**Overhead plasma trimming robot**

**Who and why**
- Builders of trimming cells sell to press shops that trim edges and cut holes in pressed steel panels.
- The floor must stay free for fixtures. They want a six-axis robot arm that hangs from a short overhead track and carries a plasma torch.

**Work**
- Payload 15 kg at the tool flange
- Reach at least 1,400 mm from waist axis to wrist centre
- Track travel at least 900 mm, at 0.8 m/s
- Waist, shoulder and elbow at least 130°/s
- Waist turn at least 330° in all, for fixtures on both sides
- Clean round holes up to 40 mm; torch height adjustable by 100 mm
- Repeatability ±0.2 mm

**Must fit**
- Two booth frames, 1,870 mm apart, each with four M20 holes in a level row at 170 mm pitch
- At most 750 mm of height above the face that the arm hangs from
- Arm at most 250 kg without tool; everything at most 900 kg
- Tool flange to ISO 9409-1-50-4-M6
- Machine torch with a 40 mm body. Its lead is 34 mm thick and needs a radius of 8 diameters where it bends with the track.
- 400 V three-phase, 10.3 kW of drives

**Conditions**
- Two shifts, hall up to 40 °C, sparks, metal dust, electrical noise from the arc
- Safety to ISO 10218-1

**Business**
- 300 a year
- Works cost about €28,000, without plasma source and cabinets
- We machine, weld, bend, paint and assemble in house. Foundries, moulders, forges, extruders, heat treaters and drive suppliers are within reach.

The designer's answer:

**What hangs on the shoulder**

The worst static case is the arm stretched out level. I budget 16 kg for the upper link, 48 kg for the forearm with its drives, 18 kg for the wrist and 15 kg of payload. At the shoulder that is 9.81 × (16 × 0.33 + 48 × 0.65 + 18 × 1.15 + 15 × 1.66), about 805 N m.

A 9.5 N m servo through a 121:1 cycloidal reducer at 85% gives 975 N m continuously, with 2,500 N m peak for acceleration. So I need no counterbalance and no parallel linkage. At 152°/s the motor turns at 3,065 rpm and delivers its 3 kW. The waist gets the same motor and reducer. The elbow needs under 300 N m, and a 4.5 N m motor with a smaller reducer gives 460.

The reach comes from a 300 mm shoulder offset, a 650 mm link and a forearm of 600 along by 155 across: 300 + 650 + 620 = 1,570 mm.

A forked upper arm would carry the elbow from both sides, but it needs a second bearing at each joint and boxes in the motors. I use a single link on one side. The forearm returns to the centre plane, so the offset tilts the shoulder bearing by only 81 × 9.81 × 0.13 = 103 N m. The moment rating of the reducers' own main bearings has to be confirmed for that, and for 1.2 kN m at the waist.

**A slim wrist without cables**

Three wrist motors of 2.5 kg each could sit at the wrist. The torque is affordable. The bulk beside the panel is not, nor are motor leads that twist through ±350°. I put the motors side by side behind the elbow and drive through three nested shafts of 30, 20 and 10 mm. Belts, mitre gears and strain wave units follow. No cable enters the wrist.

With the payload's centre 390 mm from the tilt axis, the wrist must hold 15 × 9.81 × 0.39 = 57 N m. The roll axis has 82 N m and the tilt axis 78. The flange axis has 25, enough for 15 kg at 170 mm off its line.

**Small holes at the end of a long arm**

One arc minute of lost motion at the waist is 1,570 × 0.00029 = 0.46 mm at the wrist, and a small circle reverses the axes that draw it. So the arm stands still while a small cross table moves the torch. Its two slides have 50 mm of travel each, and a third slide gives 120 mm of height. A ground ball-screw table would be faster but dearer. I use stepper motors, ground rods and bronze bushes. The height slide has a self-locking 8 × 2 screw. The cross slides have 8 × 8 screws: at 10 turns a second a lead of 2 mm would give only 1.2 m/min, which is slow for plasma on thin sheet. A 45° wedge lets the torch hang plumb with the wrist tilted by 45°. The head takes 12 to 13 kg of the 15.

**A track under a low roof**

Moving parts come to about 336 kg. The stretched arm tips the carriage with about 1.2 kN m. Across rails 360 mm apart that is 3.3 kN on two guide blocks. With the hanging weight, a block sees about 2.5 kN, or 3.1 with the arm held out diagonally, which is light work for size 35, rated near 40 kN.

The beam is a 600 × 200 × 12 box. With 3.3 kN in the middle of 1,830 mm it sags about 0.015 mm as a beam; the flexing of its lower wall under the rails comes on top and is to be tested. Rail and rack pads are welded on and then milled together, so the weld's distortion is cut away. A 4.5 N m servo, a 10:1 gearbox and a pinion of 30 mm pitch radius give 1,500 N, or 1,400 after losses: 4 m/s².

The torch lead sets the cable chain's radius: 8 × 34 = 272 mm, so 300. On top of the beam the chain would end 961 mm above the mounting face. I lower its trough beside the beam, 150 mm below that face, and carry it on hangers that reach over the chain. Their tops are at 650.

**Turning further than a fixed stop allows**

With crush tubes long enough to absorb a crash, a fixed stop post would leave the waist 280°. I let the post trail 46° each way along a slotted guide, so the hard stops come at ±186° and the software limits at ±185°. The stretched arm carries 560 J at full speed. A tube that folds at about 38 kN takes that in 15 mm of its 32, or in 28 with the drive pushing at its peak. Polyurethane buffers end the shoulder, elbow and tilt axes.

The arm's own cables lie in rolling loops round the base, under a sheet cover. Then they run in conduit through the hollow link. The torch lead and two head cables stay outside and slide in three ring holders, so they can be changed without opening the arm.

**Making 300 a year**

The links are hollow, with bosses all round. Sand casting in A356 suits that volume without permanent moulds. It asks for 1.5° of draft, 3 mm of machining stock and openings that carry the cores. At mid length the link's walls are 9 to 10 mm. In iron, at the same walls, the link alone would add 27 kg and take the arm from 225 to 252 kg, over the limit.

Gear covers, wrist housing and nose cap are turned from 6061. Most head pieces are milled from 6061, and brackets and trough are laser-cut steel. The long nested shafts start as precision tube and ground shafting. Motors, reducers, bearings, belts, mitre gears, rails, rack and chain are bought.

**Assembly and service**

The order is beam with track and carriage, base with connector boxes and waist reducer, column, link, then forearm. Wrist and cutting head are each built on the bench and fitted whole. The head comes off at four screws and two pins. Oil plugs, belt access ports and setting-pin bores are reachable from outside, except the tilt axis's bore, which lies under a wrist cover. A 4 mm pin finds each arm axis's motor turn, and the resolver gives the rest.

**Check**

- Payload 15 kg: met on continuous torque at shoulder, elbow and wrist. Strength of the castings is to be tested.
- Reach: met, 1,570 mm for 1,400. Track: met, 1,050 mm at 0.9 m/s for 900 at 0.8. Main axes: met, 152°/s for 130.
- Waist turn: 370° bare, but missed with the torch fitted. The hoses allow a quarter turn each way, 180° in all, and the roll and flange axes have the same limit. For 330° the hoses need a guided loop round the waist before release; its length and bend have to be worked out, and it costs a longer torch lead and room by the arm.
- Holes and torch height: travel met, 50 mm for 40 and 120 for 100. The cross slides run at 80 mm/s, or 4.8 m/min. Their motors must stay on to hold them, and push 60 N where a lead of 2 mm would give about 130 after friction. Cut quality is to be tested, and whether the weaker push still moves the torch against its stiff lead.
- Repeatability: not shown. Approached from both sides, one arc minute at the waist alone spreads 0.46 mm, where ±0.2 allows 0.4. Before release I must choose reducers with less lost motion or approach from one side only, then test.
- Mass: met by estimate. The arm is 225 kg of 250 and the whole 747 kg of 900, perhaps 4% more with the tall hangers.
- Headroom: met, 650 mm of 750. Booth frames: met for the M20 row, four holes at 170 mm, and for length. 1,830 mm of beam plus two 15 mm plates make 1,860, as a beam that filled the 1,870 would have no slack. Of the 10 mm left I allow 5 for the frames' distance, 3 for the welded length and 2 to slide the beam in. Shims as tall as the plates, slotted for the M20 screws, are to come with the beam and fill the gap; the model lacks them so far. The shock absorbers are set to clear the plates by 3 mm at the ends of travel. The earth screw stands 12 mm proud and would keep an end plate off its frame, so it sits on the beam's side, where the plates overhang by 20 mm. At the end where the chain bends, the frame must be open from 50 mm beside the plate: 10 mm further out, the bend reaches about 170 mm past the frame's face at the end of travel. At the other frame the supply lines come in at the same place. Before release the buyer must say whether the frames leave room for chain and lines.
- Tool flange and torch body: met, four M6 on a 50 mm circle and a 40 mm clamp bore. Torch lead on the track: met, 8.8 diameters.
- Supply: met, 3 + 3 + 1.4 + 3 × 0.5 + 1.4 = 10.3 kW at 400 V.
- Heat, dust, arc noise and two-shift life: to be tested. ISO 10218-1: open until the risk assessment and safety functions are worked out.
- 300 a year: the processes suit it; the shop hours are still to be added up.
- Cost: not costed; parts and labour must be set against the €28,000 before release. Sand castings, shared motors and reducers, and the simple slides serve it.

The model doesn't have the guided hose loop yet.

Some weak spots stay open. The waist loops bend at 6.2 cable diameters, which needs robot cable rated for 5. Crush tubes and buffers survive one full-speed crash and are then renewed, and their sizes rest on hand sums until a crash test. With the head on, software must hold the tilt axis between −120° and +100°. The base's foot keeps three unfed spots of about 3 cm³, away from its threads; the foundry must feed or chill them. The wrist flange's six screws can be reached only with an L-key, so they need a torque adapter.

design.py (build123d, millimetres) builds the pieces and their assembly, and ends with product, the parts list, where each made piece names the folder of its shop programs. Its other words: bodies: what moves as one, the first standing still; joins: how the copies of a body hold; joints: a tree, each at 0 in the pose drawn; stops: copies that meet at the end of a range; couples: gears, screws, belts and cables; followers: pushed along until they touch; cables: drawn only; order: each copy with the way it comes from, and how far; show: about six seconds of the product at work; stands: false if it is held, hung or bolted down; mounted: what a wall, door or bench holds; along: threaded on before the wire is fixed; pushed: stays until it is moved on; yearly: how many are made in a year; spec: the ratings, loads, sizes and flows of such a product; drives: what moves each axis; tools: tool points with their payload. Part 1 of 6:

FILE: design.py
"""Six-axis 15 kg robot arm, hung from a gantry carriage, with a plasma trepanning head."""
import math
from bisect import bisect
from collections import defaultdict, namedtuple
from functools import cache
from itertools import accumulate

from build123d import *


# ======================================================================================== kinds of size
# A corner of an outline is (u, v); a third number rounds it, or chamfers it if negative.
# A cut is a set of equal round features; its tool comes from the side of top, along z of its plane.
Cut = namedtuple("Cut", "kind plane d top bottom at lead")
Cycloid = namedtuple("Cycloid", "output ring count nose flange circle screws thread tail bore cover_circle crank post seals plugs")
Servo = namedtuple("Servo", "side length flange pilot circle hole shaft reach key socket")
Wave = namedtuple("Wave", "flange thick circle thread body depth height output ring count bore shaft hub hub_circle")
Key = namedtuple("Key", "wide high long sunk")
Snap = namedtuple("Snap", "groove wide high thick")
Stage = namedtuple("Stage", "length slider middle motor screw lead")
Inlet = namedtuple("Inlet", "thread up")
Pad = namedtuple("Pad", "long edge cuts")
CENTRE = [(0, 0)]


def polar(radius, angle):
    return radius * math.cos(math.radians(angle)), radius * math.sin(math.radians(angle))


def ring(diameter, count, start=0):
    return [polar(diameter / 2, start + 360 * k / count) for k in range(count)]


def grid(along, across, middle=(0, 0)):
    return [(middle[0] + i * along / 2, middle[1] + j * across / 2) for i, j in ((1, 1), (-1, 1), (-1, -1), (1, -1))]


def band(inner, outer, start, end, edge=0):
    """The profile of a ring between two diameters."""
    broken = (-edge,) if edge else ()
    return [(inner / 2, start), (outer / 2, start, *broken), (outer / 2, end, *broken), (inner / 2, end)]


def shifted(place, points):
    return [tuple((place * Pos(*p)).position)[:2] for p in points]


def cutter(kind, usual_lead=0):
    return lambda plane, d, top, bottom, at=CENTRE, lead=usual_lead: Cut(kind, plane, d, top, bottom, at, lead)


milled, bored, drilled, reamed = cutter("mill"), cutter("bore", 0.5), cutter("drill"), cutter("ream", 0.3)
tapped, tapped_through, tapped_fine = cutter("tap"), cutter("tap through"), cutter("tap fine")
reamed_blind, port = cutter("ream blind", 0.3), cutter("tap port")  # a port has a short fine thread for its plug

# ======================================================================================== axes
# The arm's pieces are drawn as if it stood upright: z leaves the mounting face, x is forward, the link arm lies at -y.
SHOULDER_OUT, SHOULDER_UP = 300, 675
LINK_LENGTH = 650
ELBOW_OFFSET = 155
FOREARM = 600
FLANGE_REACH = 140
POSE_A2, POSE_A3, POSE_A5 = -46.5, 46.5, -45
RANGE_A1, RANGE_A2, RANGE_A3, RANGE_A4, RANGE_A5, RANGE_A6 = (-185, 185), (-55, 115), (-210, 70), (-350, 350), (-135, 135), (-350, 350)
MAIN_RATIO, WRIST_RATIO, FLANGE_RATIO = 121, 100, 50

# ======================================================================================== shop sizes and standard parts
DRAFT = 1.5
STOCK = 3  # machining stock on castings
SLIP = 0.04  # comes off a spigot
WIDE_SLIP = 0.1  # comes off a spigot of 120 or more
PRESS = 0.05  # goes onto a ground and pressed spigot
TIGHT, UNDERSIZE = 0.01, 0.006  # interference of a bearing in its housing, and of its bore (ISO 492) on a js5 shaft
END_FLOAT = 0.1  # keeps a bearing from being pinched along its axis
REAM_STOCK, REAM_PAST, PORT_THREAD = 0.25, 0.6, 10
FINE_PITCH = {8: 1, 25: 1.5}
PITCH = {3: 0.5, 4: 0.7, 5: 0.8, 6: 1, 8: 1.25, 10: 1.5, 12: 1.75, 16: 2, 20: 2.5}
CLEAR = {3: 3.4, 4: 4.5, 5: 5.5, 6: 6.6, 8: 9, 10: 11, 12: 13.5, 16: 17.5, 20: 22}
CAP_HEAD = {3: (5.5, 2.5), 4: (7, 3), 5: (8.5, 4), 6: (10, 5), 8: (13, 6), 10: (16, 8), 16: (24, 14), 20: (30, 17)}  # ISO 4762: head, socket
WASHER = {5: (5.3, 10, 1), 8: (8.4, 16, 1.6), 10: (10.5, 20, 2), 20: (21, 37, 3)}  # ISO 7089
LOCK_WASHER = {5: (5.1, 9.2, 1.2), 8: (8.1, 14.8, 2)}  # DIN 127 B
LOCK_NUT = {25: 30, 32: 36, 50: 55}  # across flats, by the thread
DOWEL, DOWEL_LONG, DOWEL_HOLE = 6, 20, 11  # ISO 2338; half of it stands in a blind hole
# Of two pins the second is a diamond pin, pressed in up to its shoulder with its lands square to the line between them. It bears an error in their distance of 0.07, or 0.12 at the base
DOWEL_LAND, PIN_LAND, DIAMOND_FLANK = 1.5, 2.5, 30
DOWEL_SHANK, PIN_SHANK, DIAMOND_PRESS = 4, 12, 0.02  # p6; the head is shut in between the plate and the floor of its hole
SPRING_PIN_D, SPRING_PIN_L, SPRING_PIN_WALL, SPRING_PIN_CHAMFER, SPRING_PIN_SLOT = 8, 40, 1.5, 1.8, 0.96  # ISO 8752, as it sits in its hole
B6000, B6200, B6804, B6806, B6812 = (10, 26, 8), (10, 30, 9), (20, 32, 7), (30, 42, 7), (60, 78, 10)  # bore, outside, width
HK1014, HK2016, STEADY_BUSH, BUSH, THRUST_WASHER = (10, 14, 14), (20, 26, 16), (10, 13, 10), (12, 16, 20), (10.2, 19.8, 1.5)
LIP_SEAL, NECK_SEAL, CROSS_SEAL = (40, 62, 7), (20, 35, 7), (15, 30, 7)  # DIN 3760 A
WR20, WR30 = Snap(19.2, 1.3, 1.75, 1.2), Snap(29.2, 1.6, 2.3, 1.5)  # snap rings for shafts: diameter and width of the groove, section of the ring
KEY_3, KEY_5, KEY_8 = Key(3, 3, 12, 1.8), Key(5, 5, 25, 3), Key(8, 7, 25, 4)  # DIN 6885 A

# ======================================================================================== main drives
INNER_SEAL, OUTER_SEAL = 90, 165  # O-ring grooves in an output face, inside and outside its screws
LARGE = Cycloid(184, 138, 16, 230, 310, 284, 18, 10, 250, 212, 232, 52, 72, (INNER_SEAL, OUTER_SEAL), ring(194, 2))  # A1 and A2
SMALL = Cycloid(140, 110, 12, 174, 222, 202, 12, 8, 184, 158, 172, 42, 56, (INNER_SEAL,), ring(138, 2, 90))  # A3
WAIST = SMALL._replace(tail=192, bore=164, cover_circle=180)  # the cover of A1, whose well has room for the washers of the carrier's screws
CASE_FRONT, CASE_BACK, CASE_END = 30, 55, 90  # flange faces and tail, from the output face
PILOT, PILOT_HIGH = 80, 5  # boss on the output face
MAIN_MOTOR = Servo(126, 230, 12, 110, 130, 9, 24, 50, KEY_8, 26)
ELBOW_MOTOR = MAIN_MOTOR._replace(length=180)
WRIST_MOTOR = Servo(72, 140, 8, 60, 75, 6.6, 14, 35, KEY_5, 22)
INPUT_TIP = 98  # from the motor's flange
COVER_THICK, COVER_SPIGOT, SEAL_FLOOR = 22, 7, 10.5  # gear covers
CORD, GROOVE_WIDE, GROOVE_DEEP, GROOVE_AT = 2, 2.65, 1.6, -3.5  # O-ring
TAIL_GROOVE = 68  # from the output face
SEAL_RING = (8.7, 14, 1)  # bonded seal M8
LINK_FACE = -130  # y of both output faces
RING_FACE = -120  # y of the drums' faces
CASE_SEAT = LINK_FACE + CASE_FRONT
# An end stop is a polyurethane buffer that a screw head on the link arm squeezes against a cast lug
STOP_SEAT, STOP_FACE = RING_FACE + 1, RING_FACE - 19
SHOULDER_BUFFER, ELBOW_BUFFER, WRIST_BUFFER = (40, 20, 8), (25, 20, 8), (25, 15, 6)  # diameter, height, stud
# Mastering: a setting pin lines up a bore in one link with a notch or bore in the next, which tells the motor's turn
GAUGE_PIN = 4
GAUGE = [(0, -10), (4, -10, -0.8), (4, 0), (7, 0), (7, 14, -0.5), (5, 14), (5, 20, -1), (0, 20)]
GAUGE_BORE = reamed(Plane.XY, GAUGE_PIN, GAUGE[-1][1], GAUGE[0][1])


def cover_profile(size):
    spigot, rim = (size.bore - WIDE_SLIP) / 2, size.tail / 2
    return [(24, -COVER_SPIGOT), (spigot, -COVER_SPIGOT, -0.8), (spigot, 0), (rim, 0, -0.5), (rim, COVER_THICK, -0.5), (MAIN_MOTOR.pilot / 2, COVER_THICK, -0.5),
            (MAIN_MOTOR.pilot / 2, 18), (LIP_SEAL[1] / 2, 18, -0.5), (LIP_SEAL[1] / 2, SEAL_FLOOR), (24, SEAL_FLOOR)]


def cover_cuts(size):
    return dict(holes=drilled(Plane.XY, CLEAR[6], COVER_THICK, 0, ring(size.cover_circle, 8, 22.5)),
                motor=tapped(Plane.XY, 8, COVER_THICK, 6, ring(MAIN_MOTOR.circle, 4, 45)),
                plugs=port(Plane.XY, 8, COVER_THICK, -COVER_SPIGOT, size.plugs))


def drum_cuts(plane, size, stops, buffer):
    """Reducer seat and buffer seats, alike at shoulder and elbow."""
    at = [polar(size.circle / 2, a) for a in stops]
    return dict(seat=milled(plane, size.flange + 4, CASE_SEAT + STOCK + 2, CASE_SEAT),
                bore=bored(plane, size.nose, CASE_SEAT, LINK_FACE + 2, lead=1),
                stop_seats=milled(plane, buffer[0] + 1, STOP_FACE - 1, STOP_SEAT, at),
                stop_studs=tapped(plane, buffer[2], STOP_SEAT, STOP_SEAT + 11, at))


# ======================================================================================== base
FOOT_RADIUS, FOOT_HIGH, FOOT_SEAT = 230, 36, 34
BASE_BOLTS, BASE_PINS, PIN, PIN_LONG = grid(390, 390), ring(410, 2, 90), 16, 40
WAIST_FACE = 384  # output face of A1
BASE_HIGH = WAIST_FACE - CASE_BACK
PEDESTAL = [(0, -STOCK), (FOOT_RADIUS + 1, -STOCK), (FOOT_RADIUS, FOOT_HIGH, 6), (162.5, FOOT_HIGH, 8), (156.5, BASE_HIGH + STOCK), (122, BASE_HIGH + STOCK), (120.5, 284, 6), (0, 284)]
PEDESTAL_ROOM = [(0, -43), (150, -43), (152, -STOCK), (147.5, 273, 20), (0, 273)]
BASE_LUG = [(190, -62), (312, -34, 32), (312, 34, 32), (190, 62)]
FRAME_PAD = [(-179, -118), (-179, 118), (-258, 118, 10), (-258, -118, 10)]
FRAME_BACK, FRAME_FRONT, FRAME_HALF, FRAME_TOP, FRAME_SHEET = -252, -160, 110, 347, 4
FRAME_FOOT, FRAME_TOE = (-240, -180), 64  # ends of the feet along x, and their edge in y
FRAME_BOLTS = grid(34, 156, (-210, 0))
FRAME_SEAM = [(*p, 1.9) for p in grid(40, FRAME_SHEET, (-217, 206))]  # the seam across each side is cut as a slit
DRUM_RADIUS, DRUM_SHEET, DRUM_BEND, DRUM_STRAIGHT, DRUM_END, DRUM_FROM, DRUM_TO = 189, 1.5, 2, 12, -197, 42, 349
DRUM_SCREWS = [(-183, z) for z in (68, 190, 312)]
DRUM_PINS = [polar(DRUM_RADIUS - 4.5, a) for a in (-70, 0, 70)]  # keep the cover off the cable loops
DRUM_PIN_OUT = 14  # they are spring pins, which can't drop out of the hanging base
EARTH_WIRE, EARTH_STUD, EARTH_CLIP = 5, (-200, 0), (-243, 17)
BASE_CUTS = dict(seat=milled(Plane.XY, 324, BASE_HIGH + STOCK, BASE_HIGH),
                 bore=bored(Plane.XY, LARGE.tail, BASE_HIGH, WAIST_FACE - CASE_END - 2, lead=1),
                 case=tapped(Plane.XY, LARGE.thread, BASE_HIGH, BASE_HIGH - 23, ring(LARGE.circle, LARGE.screws)),
                 bolt_seats=milled(Plane.XY, 44, FOOT_HIGH + 3, FOOT_SEAT, BASE_BOLTS),
                 bolts=drilled(Plane.XY, CLEAR[20], 0, FOOT_HIGH + 2, BASE_BOLTS),
                 pin_vents=drilled(Plane.XY, 12, 0, FOOT_HIGH, BASE_PINS),  # too narrow for a pin to drop out of the hanging base
                 pins=reamed_blind(Plane.XY, PIN, 0, 21, BASE_PINS, 1),
                 cover_pins=reamed(Plane.XY, SPRING_PIN_D, 0, FOOT_HIGH, DRUM_PINS),
                 earth=tapped(Plane.XY, 5, FOOT_HIGH + 1, FOOT_HIGH - 10, [EARTH_STUD, EARTH_CLIP]),
                 frame=tapped(Plane.XY, 8, FOOT_HIGH + 1, FOOT_HIGH - 19, FRAME_BOLTS))
FRAME_SEAT = BASE_CUTS["frame"].top
BASE_PORT, PORT_ACCESS = port(Plane.YZ, 8, -157.5, -116, [(0, 290)]), 16  # fills and vents the hanging A1 gear at its top, between the boxes
# Trailing stop of A1: a crush tube under the turntable pushes its post along the slot of the guide, so that the axis makes a little more than one turn.
TRAIL_RADIUS, TRAIL_HALF, TRAIL_TRAVEL, TRAIL_PLAY = 138, 16, 46, 0.3
GUIDE_WIDE, GUIDE_HALF, GUIDE_HIGH, GUIDE_ROOM = 44, 100, 25, 18
TRAIL_WIDE, TRAIL_FLANGE, TRAIL_FROM, TRAIL_DECK, TRAIL_TOP = 18, 32, GUIDE_ROOM - TRAIL_PLAY, 29.5, 52
KEEPER_WIDE, KEEPER_SHEET, KEEPER_SCREWS = 28, 6, [polar(TRAIL_RADIUS, side * a) for side in (1, -1) for a in (10.5, TRAIL_HALF)]
POST_HALF = 7  # the post's faces are radial
TRAIL_POST = [(*polar(TRAIL_RADIUS + out, side * POST_HALF), 0.5) for out, side in ((-14.5, -1), (15.5, -1), (15.5, 1), (-14.5, 1))]
TRAIL_CUTS = dict(sinks=milled(Plane.XY, 11, TRAIL_DECK, TRAIL_DECK - 6, KEEPER_SCREWS), holes=drilled(Plane.XY, CLEAR[6], TRAIL_FROM, TRAIL_DECK - 6, KEEPER_SCREWS))
KEEPER_THREADS = tapped_through(Plane.XY, 6, TRAIL_FROM, TRAIL_FROM - KEEPER_SHEET, KEEPER_SCREWS)
CASE_SCREWS = ring(LARGE.circle, LARGE.screws)
GUIDE_SCREWS = CASE_SCREWS[4:6] + CASE_SCREWS[-5:-3]
GUIDE_CUTS = dict(sinks=milled(Plane.XY, 18, GUIDE_HIGH, GUIDE_HIGH - 10, GUIDE_SCREWS), holes=drilled(Plane.XY, CLEAR[10], GUIDE_HIGH - 10, 0, GUIDE_SCREWS))
# The two trunk cables are clipped to the frame and to the column, at both ends of their loops
POWER_TRUNK, SIGNAL_TRUNK, CLIP_BAND, CLIP_REACH, FRAME_CLIP = 22, 18, 1.5, 19, (-227, 160)
# Connector boxes: x runs along the base's axis, z away from the frame.
BOX_LONG, BOX_WIDE, BOX_HIGH, LID_SHEET = 170, 100, 79, 3
BOX_AT, BOX_APART = 272, 122
BOX_FLOOR, BOX_WALL, BOX_POST, BOX_STOCK, BOX_GASKET = 7, 6.5, 14, 2, 1.5
BOX_OUTLINE = [(*p, 6) for p in grid(BOX_LONG, BOX_WIDE)]
BOX_ROOM = [(i * (BOX_LONG / 2 - x), j * (BOX_WIDE / 2 - y), r) for i, j, order in ((1, 1, 1), (-1, 1, -1), (-1, -1, 1), (1, -1, -1))
            for x, y, r in ((BOX_WALL, BOX_POST, 2), (BOX_POST, BOX_POST, 3), (BOX_POST, BOX_WALL, 2))[::order]]
BOX_SCREWS, LID_SCREWS, BOX_EARTH = grid(100, 56), grid(BOX_LONG - BOX_POST, BOX_WIDE - BOX_POST), (0, 28)
GLAND, GLAND_AT, GLAND_OUT, GLAND_LEG, GLAND_THREAD = 32, (50, 0), 32, 55, 18  # elbow glands of the trunks
MOTOR_INLET, SIGNAL_INLET, INLET_SEAT = Inlet(50, 43), Inlet(25, 54), -82  # neither plug fits the other's socket
SOCKET_THREAD, PLUG_LONG = 16, 112
BOARD, BOARD_AT, STANDOFF = (104, 84, 1.6), -16, 10
BOARD_HOLES = grid(94, 74)

# ======================================================================================== rotating column
TABLE_RADIUS, TABLE_EDGE, TABLE_RIM = 232, 352, 412
WELL_FLOOR, WELL_LEDGE, WELL_RADIUS, COLLAR_RADIUS = 408, 428, 106, 120
SHOULDER = Plane.ZX.shift_origin((SHOULDER_OUT, 0, SHOULDER_UP))
TURNTABLE = [(0, TABLE_EDGE - STOCK), (TABLE_RADIUS, TABLE_EDGE - STOCK), (TABLE_RADIUS, TABLE_RIM, 6), (110, 425), (0, 425)]
TABLE_ROOM = [(0, 310), (222, 310), (222, 403, 6), (100, 416, 6), (99, WAIST_FACE - STOCK), (37, WAIST_FACE - STOCK), (36, WAIST_FACE + STOCK), (21, WAIST_FACE + STOCK), (21, WELL_LEDGE), (0, WELL_LEDGE)]
WELL = [(0, WELL_FLOOR + STOCK), (WAIST.bore / 2 - STOCK, WELL_FLOOR + STOCK, 3), (WAIST.bore / 2 - STOCK, WELL_LEDGE + STOCK), (WELL_RADIUS, WELL_LEDGE + STOCK, 4), (WELL_RADIUS, 625), (0, 625)]
COLLAR = [(-135, 405), (135, 405), (135, 612), (98, 600), (5, 559, 200), (-135, 545)]
COLLAR_EYE, EYE = (-68, 493), 44
COLLAR_RIB, RIB_ROOT, RIB_FACE = [(66, 520, 4), (66, 533, 4), (-46, 533, 4), (-46, 522, 4)], 95, 127
UPRIGHT = [(72, 402), (246, 402, 12), (415, 559), (300, 700), (160, 715), (118, 668, 30), (114, 612), (72, 570, 12)]
UPRIGHT_NEAR, UPRIGHT_FAR = 114, 48
UPRIGHT_ROOM = [(84, 396), (188, 396), (192, 415), (240, 415, 6), (322, 491, 8), (300, 640), (124, 628, 3), (123, 607, 6), (84, 566, 6)]
UPRIGHT_WINDOW, WINDOW, WELL_WAY = (200, 470), 60, 490
PANEL = [(165, 440, 8), (252, 430, 12), (382, 551, 6), (300, 660), (215, 594, 20), (116, 594, 8), (110, 495, 8)]
PANEL_FACE = -127
PANEL_ROOM = [(172, 453, 6), (247, 444, 6), (310, 503), (215, 580), (129, 580, 6), (124, 500, 6)]
DUCT_ROOT, DUCT_FACE, MOUTH_ANGLE, MOUTH_LONG, MOUTH_OUT = -60, -234, 32, 87, 150
MOUTH_CORNER = Vector(110, 430)
MOUTH_SPLAY, MOUTH_BACK = 30, 17  # the mouth is a bevel that aims the conduit's loop away from the shoulder
DUCT = [(-73, TABLE_EDGE - 6), (52, TABLE_EDGE - 6), (52, 400), (MOUTH_CORNER.X, 400, 8), tuple(MOUTH_CORNER)[:2], (*tuple(MOUTH_CORNER + polar(MOUTH_LONG, MOUTH_ANGLE + 90))[:2], 8), (28, 508, 10), (-73, 430, 10)]
DUCT_ROOM = [(-55, TABLE_EDGE - STOCK), (38, TABLE_EDGE - STOCK), (38, 396), (42, 421), (76, 421), (76, 432, 6), (44, 483, 6), (29, 490, 6), (-55, 425, 6)]
DUCT_THROAT = [(20, 396), (89, 396), (89, 441, 6), (59, 489, 6), (20, 489, 4)]
DUCT_MOUTH = Plane(Pos(MOUTH_CORNER.X, DUCT_ROOT, MOUTH_CORNER.Y) * Rot(0, 90 - MOUTH_ANGLE, 0) * Rot(0, 0, 90) * Pos(-MOUTH_OUT, MOUTH_LONG / 2, -MOUTH_BACK) * Rot(0, -MOUTH_SPLAY, 0))
CONDUIT, CONDUIT_WAY, CONDUIT_SCREWS = 34, 38, [(0, -28), (0, 28)]
SHOULDER_DRUM = [(0, RING_FACE), (157, RING_FACE, 3), (160, -108, 3), (172, -104, 10), (175, 0), (173.5, 58, 5), (0, 58)]
SHOULDER_BOWL = [(0, -160), (110, -160), (112, CASE_SEAT + STOCK), (161, CASE_SEAT + STOCK, 3), (165, 0), (162.5, 100), (0, 100)]
SHOULDER_STOPS, SHOULDER_LUGS, SHOULDER_LUG = (129.5, -69.5), (142.5, -82.5), (28, 44)  # angles of the buffers and of their lugs; size of a lug
SHOULDER_GAUGES, LUG, LUG_FACE = [polar(180, a) for a in (21, 109)], 24, -98
SHOULDER_BLIND = CASE_SCREWS[7:12] + CASE_SCREWS[14:15]  # behind the panel and the lugs
TABLE_GAUGES, TABLE_GAUGE_SEAT, TABLE_GAUGE_BOSS = [(-217, 0), (-188, FRAME_HALF - FRAME_SHEET / 2)], 412, 388  # the second looks onto a notch in the connector frame
# A crush tube butts on each flank of a lug under the turntable. It folds at 38 kN, within the reducer's emergency torque, and has 32 mm of stroke:
# the stretched arm's 560 J at full speed take 15 mm, or 28 with the drive pushing at its peak. It is renewed after a crash
CRUSH_WIDE, CRUSH_HIGH, CRUSH_WALL, CRUSH_CORNER, CRUSH_LONG = 30, 20, 2.5, 3, 60
CRUSH_ANGLE, CRUSH_BUTT, CRUSH_SEAT, CRUSH_SCREW = 26, 45, 405, 9  # so far from its butt, at mid stroke, a tube is tangent to the post's circle
CRUSH_TUBES = [Rot(0, 0, 180 + side * CRUSH_ANGLE) * Pos(TRAIL_RADIUS, -side * CRUSH_BUTT) * Rot(0, 0, side * 90) for side in (1, -1)]  # x runs from the butt to the tip
CRUSH_CUTS = dict(screw=drilled(Plane.XY, CLEAR[5], 0, CRUSH_WALL, [(CRUSH_SCREW, 0)]), access=drilled(Plane.XY, 10, CRUSH_HIGH, CRUSH_HIGH - CRUSH_WALL, [(CRUSH_SCREW, 0)]),
                  trigger=drilled(Plane.XY, 10, CRUSH_HIGH, 0, [(CRUSH_LONG - 12, 0)]))  # the first fold starts at the trigger
TABLE_LUG, TABLE_LUG_FACE, TABLE_PAD = [(*p, 4) for p in grid(70, 64, (-125, 0))], CRUSH_SEAT - CRUSH_HIGH, [(*p, 4) for p in grid(80, 76, (-128, 0))]
CRUSH_POCKET = [(0, -26, 7.5), (34, -26, 7.5), (34, 26, 7.5), (0, 26, 7.5)]
TABLE_EAR, EAR_HALF, EAR_SCREW = [(-228, 394), (-254, 402, 12), (-254, 430, 12), (-228, 430, 12)], 10, (417, -241)  # on the rear of the rim
HOLDER_REACH, HOLDER_FOOT, HOLDER_WIDE, HOLDER_RING, HOLDER_EYE, HOLDER_SCREWS = 120, 36, 40, 84, 64, [(27, -10), (27, 10)]  # hose holder
COLUMN_HOLDER = Pos(540, 150) * Rot(0, 0, 147)  # on the far face
TABLE_CLIPS, CLIP_TURNS, CLIP_SEAT = [(180, 198), (193, 222), (200, 245)], (180, 0, 90), 395  # radius and angle of two clips and an earth stud
COLUMN_CUTS = dict(**drum_cuts(SHOULDER, LARGE, SHOULDER_STOPS, SHOULDER_BUFFER),
                   case=tapped_through(SHOULDER, LARGE.thread, CASE_SEAT, PANEL_FACE, [p for p in CASE_SCREWS if p not in SHOULDER_BLIND]),
                   case_blind=tapped(SHOULDER, LARGE.thread, CASE_SEAT, CASE_SEAT - 18, SHOULDER_BLIND),
                   holder=tapped_through(Plane.ZX, 6, UPRIGHT_FAR, UPRIGHT_FAR - 10, shifted(COLUMN_HOLDER, HOLDER_SCREWS)),
                   lug_seats=milled(SHOULDER, 18, LUG_FACE - 10, LUG_FACE, SHOULDER_GAUGES),
                   lugs=tapped(SHOULDER, 8, LUG_FACE, LUG_FACE + 13, SHOULDER_GAUGES),
                   hub=milled(Plane.XY, 208, WAIST_FACE - STOCK, WAIST_FACE),
                   pilot=bored(Plane.XY, PILOT, WAIST_FACE, WAIST_FACE + PILOT_HIGH + 1, lead=1),
                   tubes=tapped(Plane.XY, 5, CRUSH_SEAT, CRUSH_SEAT + 11, [shifted(place, [(CRUSH_SCREW, 0)])[0] for place in CRUSH_TUBES]),
                   clip_seats=milled(Plane.XY, 26, CLIP_SEAT - STOCK, CLIP_SEAT, [polar(*p) for p in TABLE_CLIPS]),
                   clips=tapped(Plane.XY, 5, CLIP_SEAT, CLIP_SEAT + 11, [polar(*p) for p in TABLE_CLIPS]),
                   ledge=milled(Plane.XY, 198, WELL_LEDGE + STOCK, WELL_LEDGE),
                   well=bored(Plane.XY, WAIST.bore, WELL_LEDGE, WELL_FLOOR, lead=1),
                   way=milled(Plane.XY, 48, WELL_FLOOR, WAIST_FACE),
                   carrier=drilled(Plane.XY, CLEAR[10], WELL_FLOOR, WAIST_FACE, ring(LARGE.ring, LARGE.count, 11.25)),
                   cover=tapped(Plane.XY, 6, WELL_LEDGE, WELL_LEDGE - 15, cover_cuts(WAIST)["holes"].at),
                   gauge_seats=milled(Plane.XY, 18, TABLE_GAUGE_SEAT + 4, TABLE_GAUGE_SEAT, TABLE_GAUGES),
                   gauges=tapped_through(Plane.XY, 8, TABLE_GAUGE_SEAT, TABLE_GAUGE_BOSS, TABLE_GAUGES),
                   ear=tapped_through(Plane.ZX, 8, -EAR_HALF, EAR_HALF, [EAR_SCREW]),
                   mouth=tapped(DUCT_MOUTH, 6, 0, -12, CONDUIT_SCREWS))

# ======================================================================================== link arm: x from A2 to A3, z outward from the reducers
LINK_PARTING, HUB_FACE = 24, 40
LINK_ROWS = [(x, -half, half, 12, top, (full, 5), LINK_PARTING) for x, half, top, full in (
    (15, 76, 34, 3), (55, 91, 52, 2.8), (100, 92, 94, 2.5), (150, 90, 108, 2.3), (270, 84, 110, 2.3), (425, 72, 102, 2.4), (520, 68, 86, 2.8), (585, 68, 60, 3), (615, 69, 45, 3), (640, 58, 34, 3))]
LINK_ROOM = [(x, -half, half, 21, top, (2.3, 4), 32) for x, half, top in ((112, 80, 88), (150, 80, 98), (270, 74, 101), (425, 62, 93), (520, 57, 76), (562, 55, 60))]
LINK_HUBS = ((0, 98, 84, LARGE), (LINK_LENGTH, 77, 68, SMALL))  # place, radius, radius of the face, reducer
LINK_WINDOW = [(462, -22, 4), (600, -27), (600, 27), (462, 22, 4)]
LINK_MOUTH = [(-44, 44, 10), (44, 44, 10), (44, 87, 30), (-44, 87, 30)]  # wide, so that the conduit swings in it
LINK_BUFFERS, BUFFER_SEAT = [(LARGE.circle / 2, 0), (LINK_LENGTH - SMALL.circle / 2, 0)], 13
LINK_CLAMP, LINK_CLAMP_AT, LINK_CLAMP_SCREWS = (30, 64, 50), (351, 0, 58), [(0, -25), (0, 25)]  # holds the conduit inside the arm
LINK_GUIDES, GUIDE_SEAT, GUIDE_BOSS = shifted(Pos(LINK_CLAMP_AT), LINK_CLAMP_SCREWS), 99, LINK_CLAMP_AT[2] + LINK_CLAMP[2] / 2
LINK_EARTH, LINK_EARTH_SEAT = [(505, 0)], 24  # under the window
LINK_GAUGES = [polar(180, -32), *shifted(Pos(LINK_LENGTH, 0), [polar(132, -146.5)])]  # through these ears the setting pin finds A2 at -11 or 77 and A3 at -1.5, within 0.12 degrees
LINK_EAR = [(0, 14), (10, 14, 2), (10.5, LINK_PARTING), (10, 32, 2), (0, 32)]
LINK_AXES = [(x, 0) for x, *_ in LINK_HUBS]
LINK_CUTS = dict(pilots=bored(Plane.XY, PILOT, 0, PILOT_HIGH + 1, LINK_AXES, 1),
                 shoulder_face=milled(Plane.XY, 2 * LINK_HUBS[0][2] - 2, HUB_FACE + STOCK, HUB_FACE),
                 elbow_face=milled(Plane.XY, 2 * LINK_HUBS[1][2] - 2, HUB_FACE + STOCK, HUB_FACE, LINK_AXES[1:]),
                 shoulder=drilled(Plane.XY, CLEAR[10], -STOCK, HUB_FACE + STOCK, ring(LARGE.ring, LARGE.count)),
                 elbow=drilled(Plane.XY, CLEAR[10], -STOCK, HUB_FACE + STOCK, [(LINK_LENGTH + x, y) for x, y in ring(SMALL.ring, SMALL.count)]),
                 buffer_seats=milled(Plane.XY, 30, BUFFER_SEAT - 3, BUFFER_SEAT, LINK_BUFFERS),
                 buffers=tapped(Plane.XY, 16, BUFFER_SEAT, BUFFER_SEAT + 23, LINK_BUFFERS),
                 guide_seats=milled(Plane.XY, 20, GUIDE_SEAT + 10, GUIDE_SEAT, LINK_GUIDES),
                 guides=drilled(Plane.XY, CLEAR[8], GUIDE_SEAT, GUIDE_BOSS, LINK_GUIDES),
                 gauges=drilled(Plane.XY, CLEAR[GAUGE_PIN], LINK_EAR[0][1], LINK_EAR[-1][1], LINK_GAUGES, 0.3),
                 earth_seat=milled(Plane.XY, 20, LINK_EARTH_SEAT + 2, LINK_EARTH_SEAT, LINK_EARTH),
                 earth=tapped_through(Plane.XY, 5, 12, LINK_EARTH_SEAT, LINK_EARTH),
                 drains=drilled(Plane.XY, CLEAR[6], 11, 22, LINK_GUIDES))

# ======================================================================================== arm housing: origin on A3; stations run along A4 from there
ELBOW = Plane.ZX
BARREL = Plane.YZ.shift_origin((0, 0, ELBOW_OFFSET))
ARM_SIDE = Plane.XZ.shift_origin((0, 0, ELBOW_OFFSET))
ARM_REAR, ARM_NOSE, NOSE_BACK, BULKHEAD = -100, 250, 236, -56
ARM_ROWS = [(x, low, high, -half, half, full, 0) for x, low, high, half, full in (
    (ARM_REAR - 6, -56, 78, 126, 3.8), (-60, -55, 76, 125, 3.6), (0, -54, 71, 111, 3.1), (80, -53, 65, 88, 2.6), (165, -53, 58, 73, 2.2), (215, -53, 54, 68, 2), (242, -53, 53, 67, 2))]
ARM_ROOM = [(x, low, high, -half, half, full, 0) for x, low, high, half, full in (
    (-140, -47, 69, 118, 3.8), (-60, -47, 68, 117, 3.7), (0, -46, 63, 102, 3.1), (80, -45, 57, 78, 2.6), (165, -45, 50, 63, 2.2), (200, -45, 47, 58, 2), (226, -45, 45, 50, 2), (290, -45, 45, 50, 2))]
NOSE_FLANGE = 146
NOSE_POCKET, NOSE_POCKET_FLOOR = [(168, -7, 6), (NOSE_BACK - 6, -7), (NOSE_BACK - 6, 7), (168, 7, 6)], 58
NOSE_GROOVE, NOSE_GROOVE_WIDE = 119, 8  # seat of the wrist screws
ELBOW_DRUM = [(0, RING_FACE), (125, RING_FACE, 6), (128, 0), (127, 40, 3), (0, 40)]
ELBOW_BOWL = [(0, -150), (82.5, -150), (84, CASE_SEAT + STOCK), (116.5, CASE_SEAT + STOCK, 3), (119, 0), (122, 130), (0, 130)]
ELBOW_STOPS, ELBOW_LUG, ELBOW_TURN = (90, 50), (22, 60), 10  # one lug between both buffers
ELBOW_SCREWS = ring(SMALL.circle, SMALL.screws, ELBOW_TURN)
ELBOW_GAUGE = [polar(132, 148)]
REAR_FACE = grid(260, 142, (0, 11))
BRACKET_LUGS, BRACKET_FACE, BRACKET_SHEET = [polar(133, a) for a in (95, 125)], 42, 6
BRACKET_MOUTH = Rot(0, 0, 110) * Pos(166, 0)
ARM_GAUGE, ARM_GAUGE_SEAT = [(171, 0)], ELBOW_OFFSET + 67
BULKHEAD_WAYS = [(-64, 8, 48), (0, 0, 30), (64, 8, 48)]  # y, z, diameter
PLATE_SCREWS = [(42, -45), (98, 55), (42, 66), (-42, 66), (-98, 55), (-42, -45)]
PLATE_DOWELS = [(70, 63), (-70, -42)]  # centre the A6 motor on its shaft
WRIST_SPIGOT, WRIST_SCREWS, WRIST_DOWEL = 120, ring(131, 6), ring(131, 1, 30)
ARM_CUTS = dict(**drum_cuts(ELBOW, SMALL, ELBOW_STOPS, ELBOW_BUFFER),
                case=tapped_through(ELBOW, SMALL.thread, CASE_SEAT, RING_FACE, ELBOW_SCREWS[3:] + ELBOW_SCREWS[:2]),
                case_blind=tapped(ELBOW, SMALL.thread, CASE_SEAT, CASE_SEAT - 18, ELBOW_SCREWS[2:3]),
                lug_seats=milled(ELBOW, 18, RING_FACE, LUG_FACE, ELBOW_GAUGE),
                lugs=tapped(ELBOW, 8, LUG_FACE, LUG_FACE + 13, ELBOW_GAUGE),
                bracket_seats=milled(ELBOW, 26, BRACKET_FACE + 4, BRACKET_FACE, BRACKET_LUGS),
                bracket=tapped(ELBOW, 8, BRACKET_FACE, BRACKET_FACE - 17, BRACKET_LUGS),
                gauge_seat=milled(Plane.XY, 30, ARM_GAUGE_SEAT + 4, ARM_GAUGE_SEAT, ARM_GAUGE),
                gauge=tapped(Plane.XY, 8, ARM_GAUGE_SEAT, ARM_GAUGE_SEAT - 13, ARM_GAUGE),
                spigot=bored(BARREL, WRIST_SPIGOT, ARM_NOSE, ARM_NOSE - 5),
                wrist=drilled(BARREL, CLEAR[6], ARM_NOSE, NOSE_BACK, WRIST_SCREWS),
                wrist_dowel=reamed(BARREL, DOWEL, ARM_NOSE, NOSE_BACK, WRIST_DOWEL),
                bulkhead=milled(BARREL, 60, BULKHEAD - STOCK, BULKHEAD),
                bearing=bored(BARREL, B6806[1] - TIGHT, BULKHEAD, BULKHEAD + B6806[2]),
                way=milled(BARREL, 38, BULKHEAD + B6806[2], BULKHEAD + 15),
                plate=tapped(BARREL, 6, ARM_REAR, ARM_REAR + 15, PLATE_SCREWS),
                plate_dowels=reamed_blind(BARREL, DOWEL, ARM_REAR, ARM_REAR + DOWEL_HOLE, PLATE_DOWELS))

# ======================================================================================== wrist castings; stations as for the arm housing
WRIST_RADIUS = 72
FORK_REAR, FORK_HALF, FORK_SIDE, COVER_FACE = 400, 71, 67, 93
GEAR_CENTRE = 450  # apex of both rear mitre pairs
WAVE_25 = Wave(115, 9, 102, 4, 90, 27.5, 21, 76, 57, 12, 29, 35, 42, 35.5)
WAVE_FLAT = WAVE_25._replace(depth=15, bore=0)
WAVE_20 = Wave(95, 8, 84, 3, 74, 25.5, 19, 62, 46, 8, 21, 26, 34, 27.5)
WAVE_SCREWS, WAVE_HUB = 12, 6  # screws in a flange; length of the input hub
ROLL_SEAT, TILT_SEAT, TWIST_SEAT = 357, 41, 107  # where the three units sit
BOSS_FACE, CHEEK_FACE, BOSS_RADIUS = 33, 55, 66
JOURNAL_FROM, JOURNAL_TO, SHOULDER_WAY = 38, 63, 22  # bearings of a cross shaft
BEARING_FLOOR, COLLAR_FROM, COLLAR_TO = JOURNAL_FROM - END_FLOAT, JOURNAL_FROM + B6000[2], JOURNAL_TO - B6200[2]
SEAL_FROM = COLLAR_TO - CROSS_SEAL[2]  # a lip seal runs on the collar between them; the outer bearing pushes it home
SEAL_STEP = SEAL_FROM - 0.3
RETAINER, RETAINER_WAY, RETAINER_SHEET, RETAINER_SCREWS = 66, 25, 2, ring(54, 2)
GEAR_ROOM = 76
# The fork's origin is the wrist centre.
FORK_BACK, FORK_APEX = FORK_REAR - FOREARM, GEAR_CENTRE - FOREARM
# A ridge in the throat carries a buffer on each flank. The cast nose of the tilting housing meets it just beyond the range, and lies flat on it at mid stroke
THROAT_FACE, THROAT_WALL, RIDGE_TIP, RIDGE_ANGLE, RIDGE_PAD, RIDGE_PAD_AT = -133, 6, -98, 40, 1, 18
RIDGE_HALF = (RIDGE_TIP - THROAT_FACE) * math.tan(math.radians(RIDGE_ANGLE))
FORK_THROAT = [(THROAT_FACE, -100), (105, -100), (105, 100), (THROAT_FACE, 100), (THROAT_FACE, RIDGE_HALF, 8), (RIDGE_TIP, 0, 4), (THROAT_FACE, -RIDGE_HALF, 8)]
RIDGE_SEATS = [Plane(Pos(RIDGE_TIP, 0) * Rot(0, 90 - side * (90 - RIDGE_ANGLE), 0) * Pos(-side * RIDGE_PAD_AT, 0, RIDGE_PAD)) for side in (1, -1)]
FORK_ROOM = [(0, FORK_BACK - 45), (35, FORK_BACK - 43), (35, FORK_BACK + 12), (38.5, FORK_BACK + 14), (38.5, FORK_APEX + 25, 3), (33, FORK_APEX + 28, 3), (0, FORK_APEX + 28)]
FORK_BOSS = [(0, BOSS_FACE), (20, BOSS_FACE, 2), (21, JOURNAL_TO), (0, JOURNAL_TO)]  # stands in the gear room and carries a cross shaft's bearing shoulder
NECK_SCREWS = ring(124, 8, 22.5)
COVER_SCREWS = [(side * z, x) for side in (1, -1) for z, x in ((62, -170), (62, -70), polar(63, 50))]
FORK_CUTS = dict(spigot=bored(Plane.YZ, GEAR_ROOM, FORK_BACK, FORK_BACK + 15), neck=tapped(Plane.YZ, 5, FORK_BACK, FORK_BACK + 12, NECK_SCREWS))
FORK_BUFFERS = [tapped(seat, WRIST_BUFFER[2], 0, -7.5) for seat in RIDGE_SEATS]
# The mitre gears run in semi-fluid gear grease, NLGI 00. Lip seals shut it in at the cross shafts and the middle shaft, O-rings at the neck and the trunnion,
# and pressed, sealed bearings at the inner shaft, the pinion shaft and A5. Fork and tilting housing each have a port to fill and one to drain
FORK_PORTS = [port(Plane.XY, 8, side * FORK_HALF, side * 37, [(-170, 0)]) for side in (1, -1)]
TILT_GAUGE_AT, ROLL_GAUGE_AT, TWIST_GAUGE_AT = 62, 394.5, [polar(37.25, 15)]  # setting pins of A5, A4 and A6
FORK_GAUGE = reamed(Plane.ZX, GAUGE_PIN, FORK_SIDE, BOSS_FACE, [(0, TILT_GAUGE_AT)])
ROLLER, ROLLER_AT, ROLLER_THROW = (20, 30, 12), (-FORK_APEX / 2, 16.4), 3  # eccentric tensioner on the back of each side belt


def cheek_cuts(side):
    apex = [(0, FORK_APEX)]
    return dict(room=milled(Plane.ZX, WAVE_25.flange + 1, side * FORK_SIDE, side * TILT_SEAT),
                pilot=bored(Plane.ZX, WAVE_25.body, side * TILT_SEAT, side * (BOSS_FACE - 1)),
                unit=tapped_through(Plane.ZX, 4, side * TILT_SEAT, side * BOSS_FACE, ring(WAVE_25.circle, WAVE_SCREWS)),
                recess=milled(Plane.ZX, RETAINER + 2, side * FORK_SIDE, side * JOURNAL_TO, apex),
                seal=bored(Plane.ZX, B6200[1], side * JOURNAL_TO, side * SEAL_STEP, apex, 1),
                bearing=bored(Plane.ZX, B6000[1], side * SEAL_STEP, side * BEARING_FLOOR, apex),
                way=milled(Plane.ZX, SHOULDER_WAY, side * JOURNAL_FROM, side * (BOSS_FACE - 2), apex),
                retainer=tapped(Plane.ZX, 4, side * JOURNAL_TO, side * (JOURNAL_TO - 10), [(z, x + FORK_APEX) for z, x in RETAINER_SCREWS]),
                tensioner=tapped_through(Plane.ZX, 6, side * FORK_SIDE, side * CHEEK_FACE, [(side * ROLLER_AT[1], -ROLLER_AT[0] - ROLLER_THROW)]),
                cover=tapped(Plane.ZX, 4, side * FORK_SIDE, side * (FORK_SIDE - 8.5), COVER_SCREWS))


COVER_DEEP, COVER_RIM, COVER_WALL, GASKET = COVER_FACE - FORK_SIDE, 13, 4.5, 0.5
WRIST_COVER_CUTS = dict(sinks=milled(Plane.XY, 8, COVER_DEEP, 13, COVER_SCREWS), holes=drilled(Plane.XY, CLEAR[4], 13, 0, COVER_SCREWS))
# The tilting housing's origin is the wrist centre, and z is A6.
TILT_HALF, TILT_RADIUS, NOSE_RADIUS = 31, 50, 53
TILT_NOSE = [(0, 69), (43, 70, 10), (NOSE_RADIUS, 86, 20), (NOSE_RADIUS, TWIST_SEAT + 5), (0, TWIST_SEAT + 5)]
TILT_OUTPUT = TILT_SEAT + WAVE_25.thick - WAVE_25.height
TILT_CUTS = dict(room=milled(Plane.ZX, 70, -TILT_HALF, 22),
                 bearing=bored(Plane.ZX, B6812[1] - TIGHT, -TILT_HALF, B6812[2] - TILT_HALF),
                 pilot=bored(Plane.ZX, WAVE_25.output, TILT_HALF, TILT_OUTPUT),
                 output=drilled(Plane.ZX, CLEAR[4], TILT_OUTPUT, 22, ring(WAVE_25.ring, WAVE_25.count)),
                 unit=bored(Plane.XY, WAVE_20.body, TWIST_SEAT, 80),
                 hub=milled(Plane.XY, 42, 80, 56),
                 journal=bored(Plane.XY, B6000[1] - TIGHT, 56, BEARING_FLOOR - END_FLOAT),
                 way=milled(Plane.XY, SHOULDER_WAY, JOURNAL_FROM, 31),
                 screws=tapped(Plane.XY, 3, TWIST_SEAT, TWIST_SEAT - 8.5, ring(WAVE_20.circle, WAVE_SCREWS)))  # all
TILT_FACES = [milled(Plane.ZX, 2 * TILT_RADIUS + 6, side * (TILT_HALF + STOCK), side * TILT_HALF) for side in (1, -1)]
TILT_PORTS = [port(Plane.YZ, 8, side * TILT_RADIUS, side * 34) for side in (1, -1)]
TILT_GAUGE = reamed_blind(Plane.ZX, GAUGE_PIN, TILT_HALF + 0.5, TILT_HALF - 6, [(TILT_GAUGE_AT, 0)])

# ======================================================================================== wrist drive train
PLATE_THICK, MOTOR_PITCH, LANTERN_LONG = 12, 85, 48
PLATE_OUTLINE = [(i * y, 11 + j * z, r) for i, j, order in ((1, 1, 1), (-1, 1, -1), (-1, -1, 1), (1, -1, -1)) for y, z, r in ((126, 42, 36), (85, 65, 90))[::order]]
WRIST_MOTORS = [(-MOTOR_PITCH, 0), (MOTOR_PITCH, 0), (0, 0)]  # A4, A5, A6
WRIST_MOTOR_SCREWS = ring(WRIST_MOTOR.circle, 4, 45)
PLATE_CUTS = dict(pilot=bored(Plane.XY, WRIST_MOTOR.pilot, 0, PLATE_THICK, WRIST_MOTORS[2:]),
                  tension=milled(Plane.XY, WRIST_MOTOR.pilot + 1.6, 0, PLATE_THICK, WRIST_MOTORS[:2], 0.5),  # the outer motors slide to tighten their belts
                  motors=tapped_through(Plane.XY, 5, 0, PLATE_THICK, [(y + u, z + v) for y, z in WRIST_MOTORS for u, v in WRIST_MOTOR_SCREWS]),
                  holes=drilled(Plane.XY, CLEAR[6], 0, PLATE_THICK, PLATE_SCREWS), dowel=reamed(Plane.XY, DOWEL, 0, PLATE_THICK, PLATE_DOWELS[:1]),
                  diamond_pin=reamed(Plane.XY, DOWEL_SHANK, 0, PLATE_THICK, PLATE_DOWELS[1:]))
BELT_PORTS = port(Plane.XY, 8, 0, PLATE_THICK, grid(MOTOR_PITCH, 42))  # rods through them hold a belt open for its motor; then a probe reads its tension

LANTERN_OUTLINE, LANTERN_SPIGOT = [(*p, -5) for p in grid(WRIST_MOTOR.side, WRIST_MOTOR.side)], 3
LANTERN_CUTS = dict(pilot=bored(Plane.XY, WRIST_MOTOR.pilot, LANTERN_LONG, LANTERN_LONG - 4), room=milled(Plane.XY, 44, LANTERN_LONG - 4, -LANTERN_SPIGOT),
                    holes=drilled(Plane.XY, CLEAR[6], LANTERN_LONG, 0, WRIST_MOTOR_SCREWS))
BELT_PITCH, BELT_WIDE, PULLEY_LONG, PULLEY_MIDDLE, PULLEY_SCREW = 5, 10, 21, 13.5, 3  # T5
REAR_TEETH, SIDE_TEETH = 32, 25
ROLL_BELT, TILT_BELT = -78, -94  # stations of the rear belts
MITRE_MODULE, LARGE_MITRE, SMALL_MITRE, MITRE_BACK, DRIVER_BACK = 1.5, 32, 20, 34, 52
MITRE_HUB = {10: 9.25, 20: 16}  # radius, by the bore
SHAFT_TIP, SHAFT_END, GEAR_KEY, PULLEY_KEY = 14, 87, 27, 75  # along a cross shaft, from the apex
ROLL_INPUT, ROLL_OUTPUT = ROLL_SEAT - WAVE_25.depth - WAVE_HUB, ROLL_SEAT + WAVE_25.height
TWIST_INPUT, TWIST_OUTPUT = TWIST_SEAT - WAVE_20.depth - WAVE_HUB, TWIST_SEAT + WAVE_20.height
HUB_FLANGE, HUB_NECK, HUB_LONG, HUB_SEAT, HUB_BORE = 4, 10, 30, HK2016[1], 22
OUTER_SHAFT, OUTER_BORE, OUTER_FROM, OUTER_TO = 30, 25, ROLL_BELT + PULLEY_MIDDLE - PULLEY_LONG, ROLL_INPUT - HUB_NECK
MIDDLE_SHAFT, MIDDLE_BORE, MIDDLE_FROM, MIDDLE_TO = 20, 12, TILT_BELT - PULLEY_MIDDLE, GEAR_CENTRE - MITRE_BACK - THRUST_WASHER[2]
STEADY_SEAT, STEADY_WAY = 80, 13.5  # a bush behind each needle bearing, small enough to pass its seat, puts the inner shaft's whirling speed at three times its top speed
MIDDLE_STUB, INNER_STUB, INNER_STUB_LONG, STUB_CONE = 19.5, 9.5, 14, 1  # a thin fitting sleeve covers flats and keyseat on these rear ends while they pass the seals, and hands the lips over to the cone
LEAD_IN = 0.4  # on both ends of the three nested shafts, and in their mouths
GEAR_SPACER = (10.1, 14, JOURNAL_FROM - MITRE_BACK)  # sets a mitre gear's mounting distance and takes its thrust
INNER_SHAFT, INNER_FROM, INNER_TO = 10, -124, GEAR_CENTRE - SHAFT_TIP
DRIVER_SCREW, LARGE_SCREW, SMALL_SCREW, FLAT_DEEP, FLAT_LONG = 44, 30, 19, 0.5, 8  # set screws of the mitre gears, from the apex
OUTER_FLAT = PULLEY_LONG - PULLEY_SCREW
PULLEY_PORTS = [port(Plane.ZX, 8, 126.5, 116.5, [(ELBOW_OFFSET, OUTER_FROM + OUTER_FLAT)]),  # in the arm housing, over the set screws of the A4 pulley
                port(Plane.XY, 8, ELBOW_OFFSET + 77, ELBOW_OFFSET + 67, [(OUTER_FROM + OUTER_FLAT, 0)])]
MIDDLE_FLATS = [(MIDDLE_STUB, PULLEY_SCREW), (MIDDLE_SHAFT, GEAR_CENTRE - DRIVER_SCREW - MIDDLE_FROM)]
INNER_KEYS = [(INNER_STUB, 7.5), (INNER_SHAFT, GEAR_CENTRE - GEAR_KEY - INNER_FROM)]
COUPLING_LONG, COUPLING_SCREW, COUPLING_LOCK = 44, 37, 14
COUPLING_FROM = MIDDLE_FROM - THRUST_WASHER[2] - END_FLOAT - COUPLING_LONG
LANTERN_ACCESS = tapped_fine(Plane.XZ, 8, WRIST_MOTOR.side / 2, 21, [(0, ARM_REAR - PLATE_THICK - COUPLING_FROM - COUPLING_LOCK)])
NUT_RING = tapped_through(Plane.XY, 4, 0, 6, ring(WAVE_25.circle, WAVE_SCREWS))
NUT_RING_HOLES = drilled(Plane.XY, CLEAR[3], 0, 6, ring(WAVE_25.circle, 2, 180 / WAVE_SCREWS))  # over the jacking threads of the unit's flange
HOUSING_LONG, HOUSING_SEAT = FORK_REAR - 1 - ARM_NOSE, ROLL_SEAT - ARM_NOSE
HOUSING_WEB = HOUSING_SEAT - 10
HOUSING_PROFILE = [(57, -4), ((WRIST_SPIGOT - WIDE_SLIP) / 2, -4, -0.5), ((WRIST_SPIGOT - WIDE_SLIP) / 2, 0), (WRIST_RADIUS, 0, -1), (WRIST_RADIUS, HOUSING_LONG, -1), (69, HOUSING_LONG, -0.5),
                   (69, 138), (67, 138), (67, HOUSING_SEAT), (WAVE_25.body / 2, HOUSING_SEAT, -0.5), (WAVE_25.body / 2, HOUSING_WEB), (57, HOUSING_WEB)]
HOUSING_CUTS = dict(arm=tapped(Plane.XY, 6, 0, 14, WRIST_SCREWS), unit=drilled(Plane.XY, CLEAR[4], HOUSING_SEAT, HOUSING_WEB, ring(WAVE_25.circle, WAVE_SCREWS)),
                    dowel=reamed_blind(Plane.XY, DOWEL, 0, DOWEL_HOLE, WRIST_DOWEL, 0))
HOUSING_GAUGE = reamed(Plane.YZ, GAUGE_PIN, WRIST_RADIUS, 68.5, [(0, ROLL_GAUGE_AT - ARM_NOSE)], 0)
NECK_FACE, NECK_FLANGE, NECK_FLOOR, NECK_GROOVE, NECK_END = FORK_REAR - ROLL_OUTPUT, 12, 20, 26.5, 31
NECK_SEAT = NECK_SEAL[2] + 1
NECK_PROFILE = [(14, NECK_SEAT), (NECK_SEAL[1] / 2, NECK_SEAT), (NECK_SEAL[1] / 2, 0, -1), (WAVE_25.output / 2, 0), (WAVE_25.output / 2, -2, -0.4), (42, -2, -0.5), (42, NECK_FLANGE), (68, NECK_FLANGE, -0.5), (68, NECK_FACE, -0.5), ((GEAR_ROOM - SLIP) / 2, NECK_FACE),
                ((GEAR_ROOM - SLIP) / 2, NECK_END, -0.5), (33, NECK_END), (33, NECK_FLOOR), ((B6804[1] - TIGHT) / 2, NECK_FLOOR, -0.5), ((B6804[1] - TIGHT) / 2, NECK_FLOOR - B6804[2]), (14, NECK_FLOOR - B6804[2])]
NECK_CUTS = dict(output=drilled(Plane.XY, CLEAR[4], NECK_FLOOR, 0, ring(WAVE_25.ring, WAVE_25.count)), fork=drilled(Plane.XY, CLEAR[5], NECK_FACE, NECK_FLANGE, NECK_SCREWS))
NECK_GAUGE = reamed_blind(Plane.YZ, GAUGE_PIN, 68, 62, [(0, ROLL_GAUGE_AT - ROLL_OUTPUT)], 0)
HUB_PROFILE = [(HUB_BORE / 2, -HUB_LONG), ((HUB_SEAT + PRESS) / 2, -HUB_LONG, -0.5), ((HUB_SEAT + PRESS) / 2, -HUB_NECK), (14.5, -HUB_NECK), (14.5, -HUB_FLANGE), (WAVE_25.hub / 2, -HUB_FLANGE, -0.3),
               (WAVE_25.hub / 2, 0, -0.3), ((WAVE_25.bore - SLIP) / 2, 0), ((WAVE_25.bore - SLIP) / 2, 3, -0.5), (HUB_BORE / 2, 3, -0.8)]
HUB_HOLES = drilled(Plane.XY, CLEAR[3], 0, -HUB_FLANGE, ring(WAVE_25.hub_circle, 6))
OUTER_LONG, MIDDLE_LONG, INNER_LONG = OUTER_TO - OUTER_FROM, MIDDLE_TO - MIDDLE_FROM, INNER_TO - INNER_FROM
OUTER_SHOULDER, MIDDLE_SHOULDER = BULKHEAD + B6806[2] - OUTER_FROM, ROLL_OUTPUT + NECK_FLOOR - B6804[2] - MIDDLE_FROM  # the ball bearings are pressed up to snap rings here
OUTER_GROOVE, MIDDLE_GROOVE = (WR30.groove, OUTER_SHOULDER, OUTER_SHOULDER + WR30.wide), (WR20.groove, MIDDLE_SHOULDER - WR20.wide, MIDDLE_SHOULDER)  # diameter, ends
HUB_FLOOR = OUTER_LONG + HUB_NECK - HUB_LONG - 1
OUTER_PROFILE = [(HK2016[1] / 2, 0, -LEAD_IN), (OUTER_SHAFT / 2, 0, -LEAD_IN), (OUTER_SHAFT / 2, OUTER_LONG, -LEAD_IN), (HUB_SEAT / 2, OUTER_LONG, -LEAD_IN),
                 (HUB_SEAT / 2, HUB_FLOOR), (OUTER_BORE / 2, HUB_FLOOR), (OUTER_BORE / 2, HK2016[2]), (HK2016[1] / 2, HK2016[2])]
MIDDLE_MOUTH = [(HK1014[1] / 2, 0, -LEAD_IN), (HK1014[1] / 2, HK1014[2]), (STEADY_WAY / 2, HK1014[2]), (STEADY_WAY / 2, STEADY_SEAT - STEADY_BUSH[2] - 1),
                (STEADY_BUSH[1] / 2, STEADY_SEAT - STEADY_BUSH[2]), (STEADY_BUSH[1] / 2, STEADY_SEAT), (MIDDLE_BORE / 2, STEADY_SEAT)]  # alike at both ends
MIDDLE_PROFILE = [(MIDDLE_STUB / 2, 0, -LEAD_IN), (MIDDLE_STUB / 2, PULLEY_LONG), (MIDDLE_SHAFT / 2, PULLEY_LONG + STUB_CONE), (MIDDLE_SHAFT / 2, MIDDLE_LONG, -LEAD_IN),
                  *((r, MIDDLE_LONG - z, *edge) for r, z, *edge in MIDDLE_MOUTH), *MIDDLE_MOUTH[::-1]]
INNER_PROFILE = [(0, 0), (INNER_STUB / 2, 0, -LEAD_IN), (INNER_STUB / 2, INNER_STUB_LONG), (INNER_SHAFT / 2, INNER_STUB_LONG + STUB_CONE), (INNER_SHAFT / 2, INNER_LONG, -LEAD_IN), (0, INNER_LONG)]
JOURNAL = B6000[0] / 2
CROSS_LAND = [(CROSS_SEAL[0] / 2 - 0.6, COLLAR_FROM), (CROSS_SEAL[0] / 2, COLLAR_FROM + 1.5), (CROSS_SEAL[0] / 2, COLLAR_TO, -0.3)]  # its cone opens the seal's lip
CROSS_PROFILE = [(0, SHAFT_TIP), (JOURNAL, SHAFT_TIP, -0.5), (JOURNAL, COLLAR_FROM), *CROSS_LAND, (JOURNAL, COLLAR_TO), (JOURNAL, SHAFT_END, -0.5), (0, SHAFT_END)]
PINION_PROFILE = [(0, SHAFT_TIP), (JOURNAL, SHAFT_TIP, -0.5), (JOURNAL, COLLAR_FROM), (7, COLLAR_FROM), (7, COLLAR_FROM + 2), (10, COLLAR_FROM + 5), (10, TWIST_INPUT - HUB_FLANGE), (WAVE_20.hub / 2, TWIST_INPUT - HUB_FLANGE, -0.3),
                  (WAVE_20.hub / 2, TWIST_INPUT, -0.3), ((WAVE_20.bore - SLIP) / 2, TWIST_INPUT), ((WAVE_20.bore - SLIP) / 2, TWIST_INPUT + 3, -0.5), (0, TWIST_INPUT + 3)]
PINION_HOLES = drilled(Plane.XY, CLEAR[3], TWIST_INPUT, TWIST_INPUT - HUB_FLANGE, ring(WAVE_20.hub_circle, 6))
TILT_FLANGE = TILT_SEAT + WAVE_25.thick
TRUNNION_SEAT, TRUNNION_FROM, TRUNNION_TO = (B6812[0] - SLIP / 2) / 2, TILT_HALF - B6812[2] - 0.5, TILT_HALF + 0.5  # the bearing floats on it; the A5 unit alone locates the hand
TRUNNION_GROOVE = TILT_HALF - B6812[2] / 2
TRUNNION_PROFILE = [(24, TRUNNION_FROM), (TRUNNION_SEAT, TRUNNION_FROM, -0.5), (TRUNNION_SEAT, TRUNNION_TO), (32.5, TRUNNION_TO), (32.5, BOSS_FACE), ((WAVE_25.body - SLIP) / 2, BOSS_FACE, -0.5),
                    ((WAVE_25.body - SLIP) / 2, TILT_SEAT), (WAVE_25.flange / 2, TILT_SEAT, -0.5), (WAVE_25.flange / 2, TILT_FLANGE, -0.5), (RETAINER / 2, TILT_FLANGE), (RETAINER / 2, JOURNAL_TO, -0.5),
                    (B6200[1] / 2, JOURNAL_TO, -1), (B6200[1] / 2, SEAL_STEP), (B6000[1] / 2, SEAL_STEP, -0.5), (B6000[1] / 2, BEARING_FLOOR), (SHOULDER_WAY / 2, BEARING_FLOOR), (SHOULDER_WAY / 2, 33), (24, 33)]
TRUNNION_CUTS = dict(holes=drilled(Plane.XY, CLEAR[4], TILT_FLANGE, TILT_SEAT, ring(WAVE_25.circle, WAVE_SCREWS)), retainer=tapped(Plane.XY, 4, JOURNAL_TO, JOURNAL_TO - 10, RETAINER_SCREWS))
CAP_SEAT, CAP_TOP, CAP_SINK = TWIST_SEAT + WAVE_20.thick, 131, 120
CAP_PROFILE = [(WAVE_20.flange / 2 + 0.05, TWIST_SEAT + 0.4, -0.5), (NOSE_RADIUS, TWIST_SEAT + 0.4, -0.5), (NOSE_RADIUS, 121), (50, 127), (45.5, CAP_TOP), (37.5, CAP_TOP, -0.5), (37.5, CAP_SEAT), (WAVE_20.flange / 2 + 0.05, CAP_SEAT)]
CAP_CUTS = dict(sinks=milled(Plane.XY, 6.5, CAP_TOP, CAP_SINK, TILT_CUTS["screws"].at), holes=drilled(Plane.XY, CLEAR[3], CAP_SINK, CAP_SEAT, TILT_CUTS["screws"].at),
                notch=milled(Plane.XY, GAUGE_PIN, CAP_TOP, CAP_TOP - 4, TWIST_GAUGE_AT))
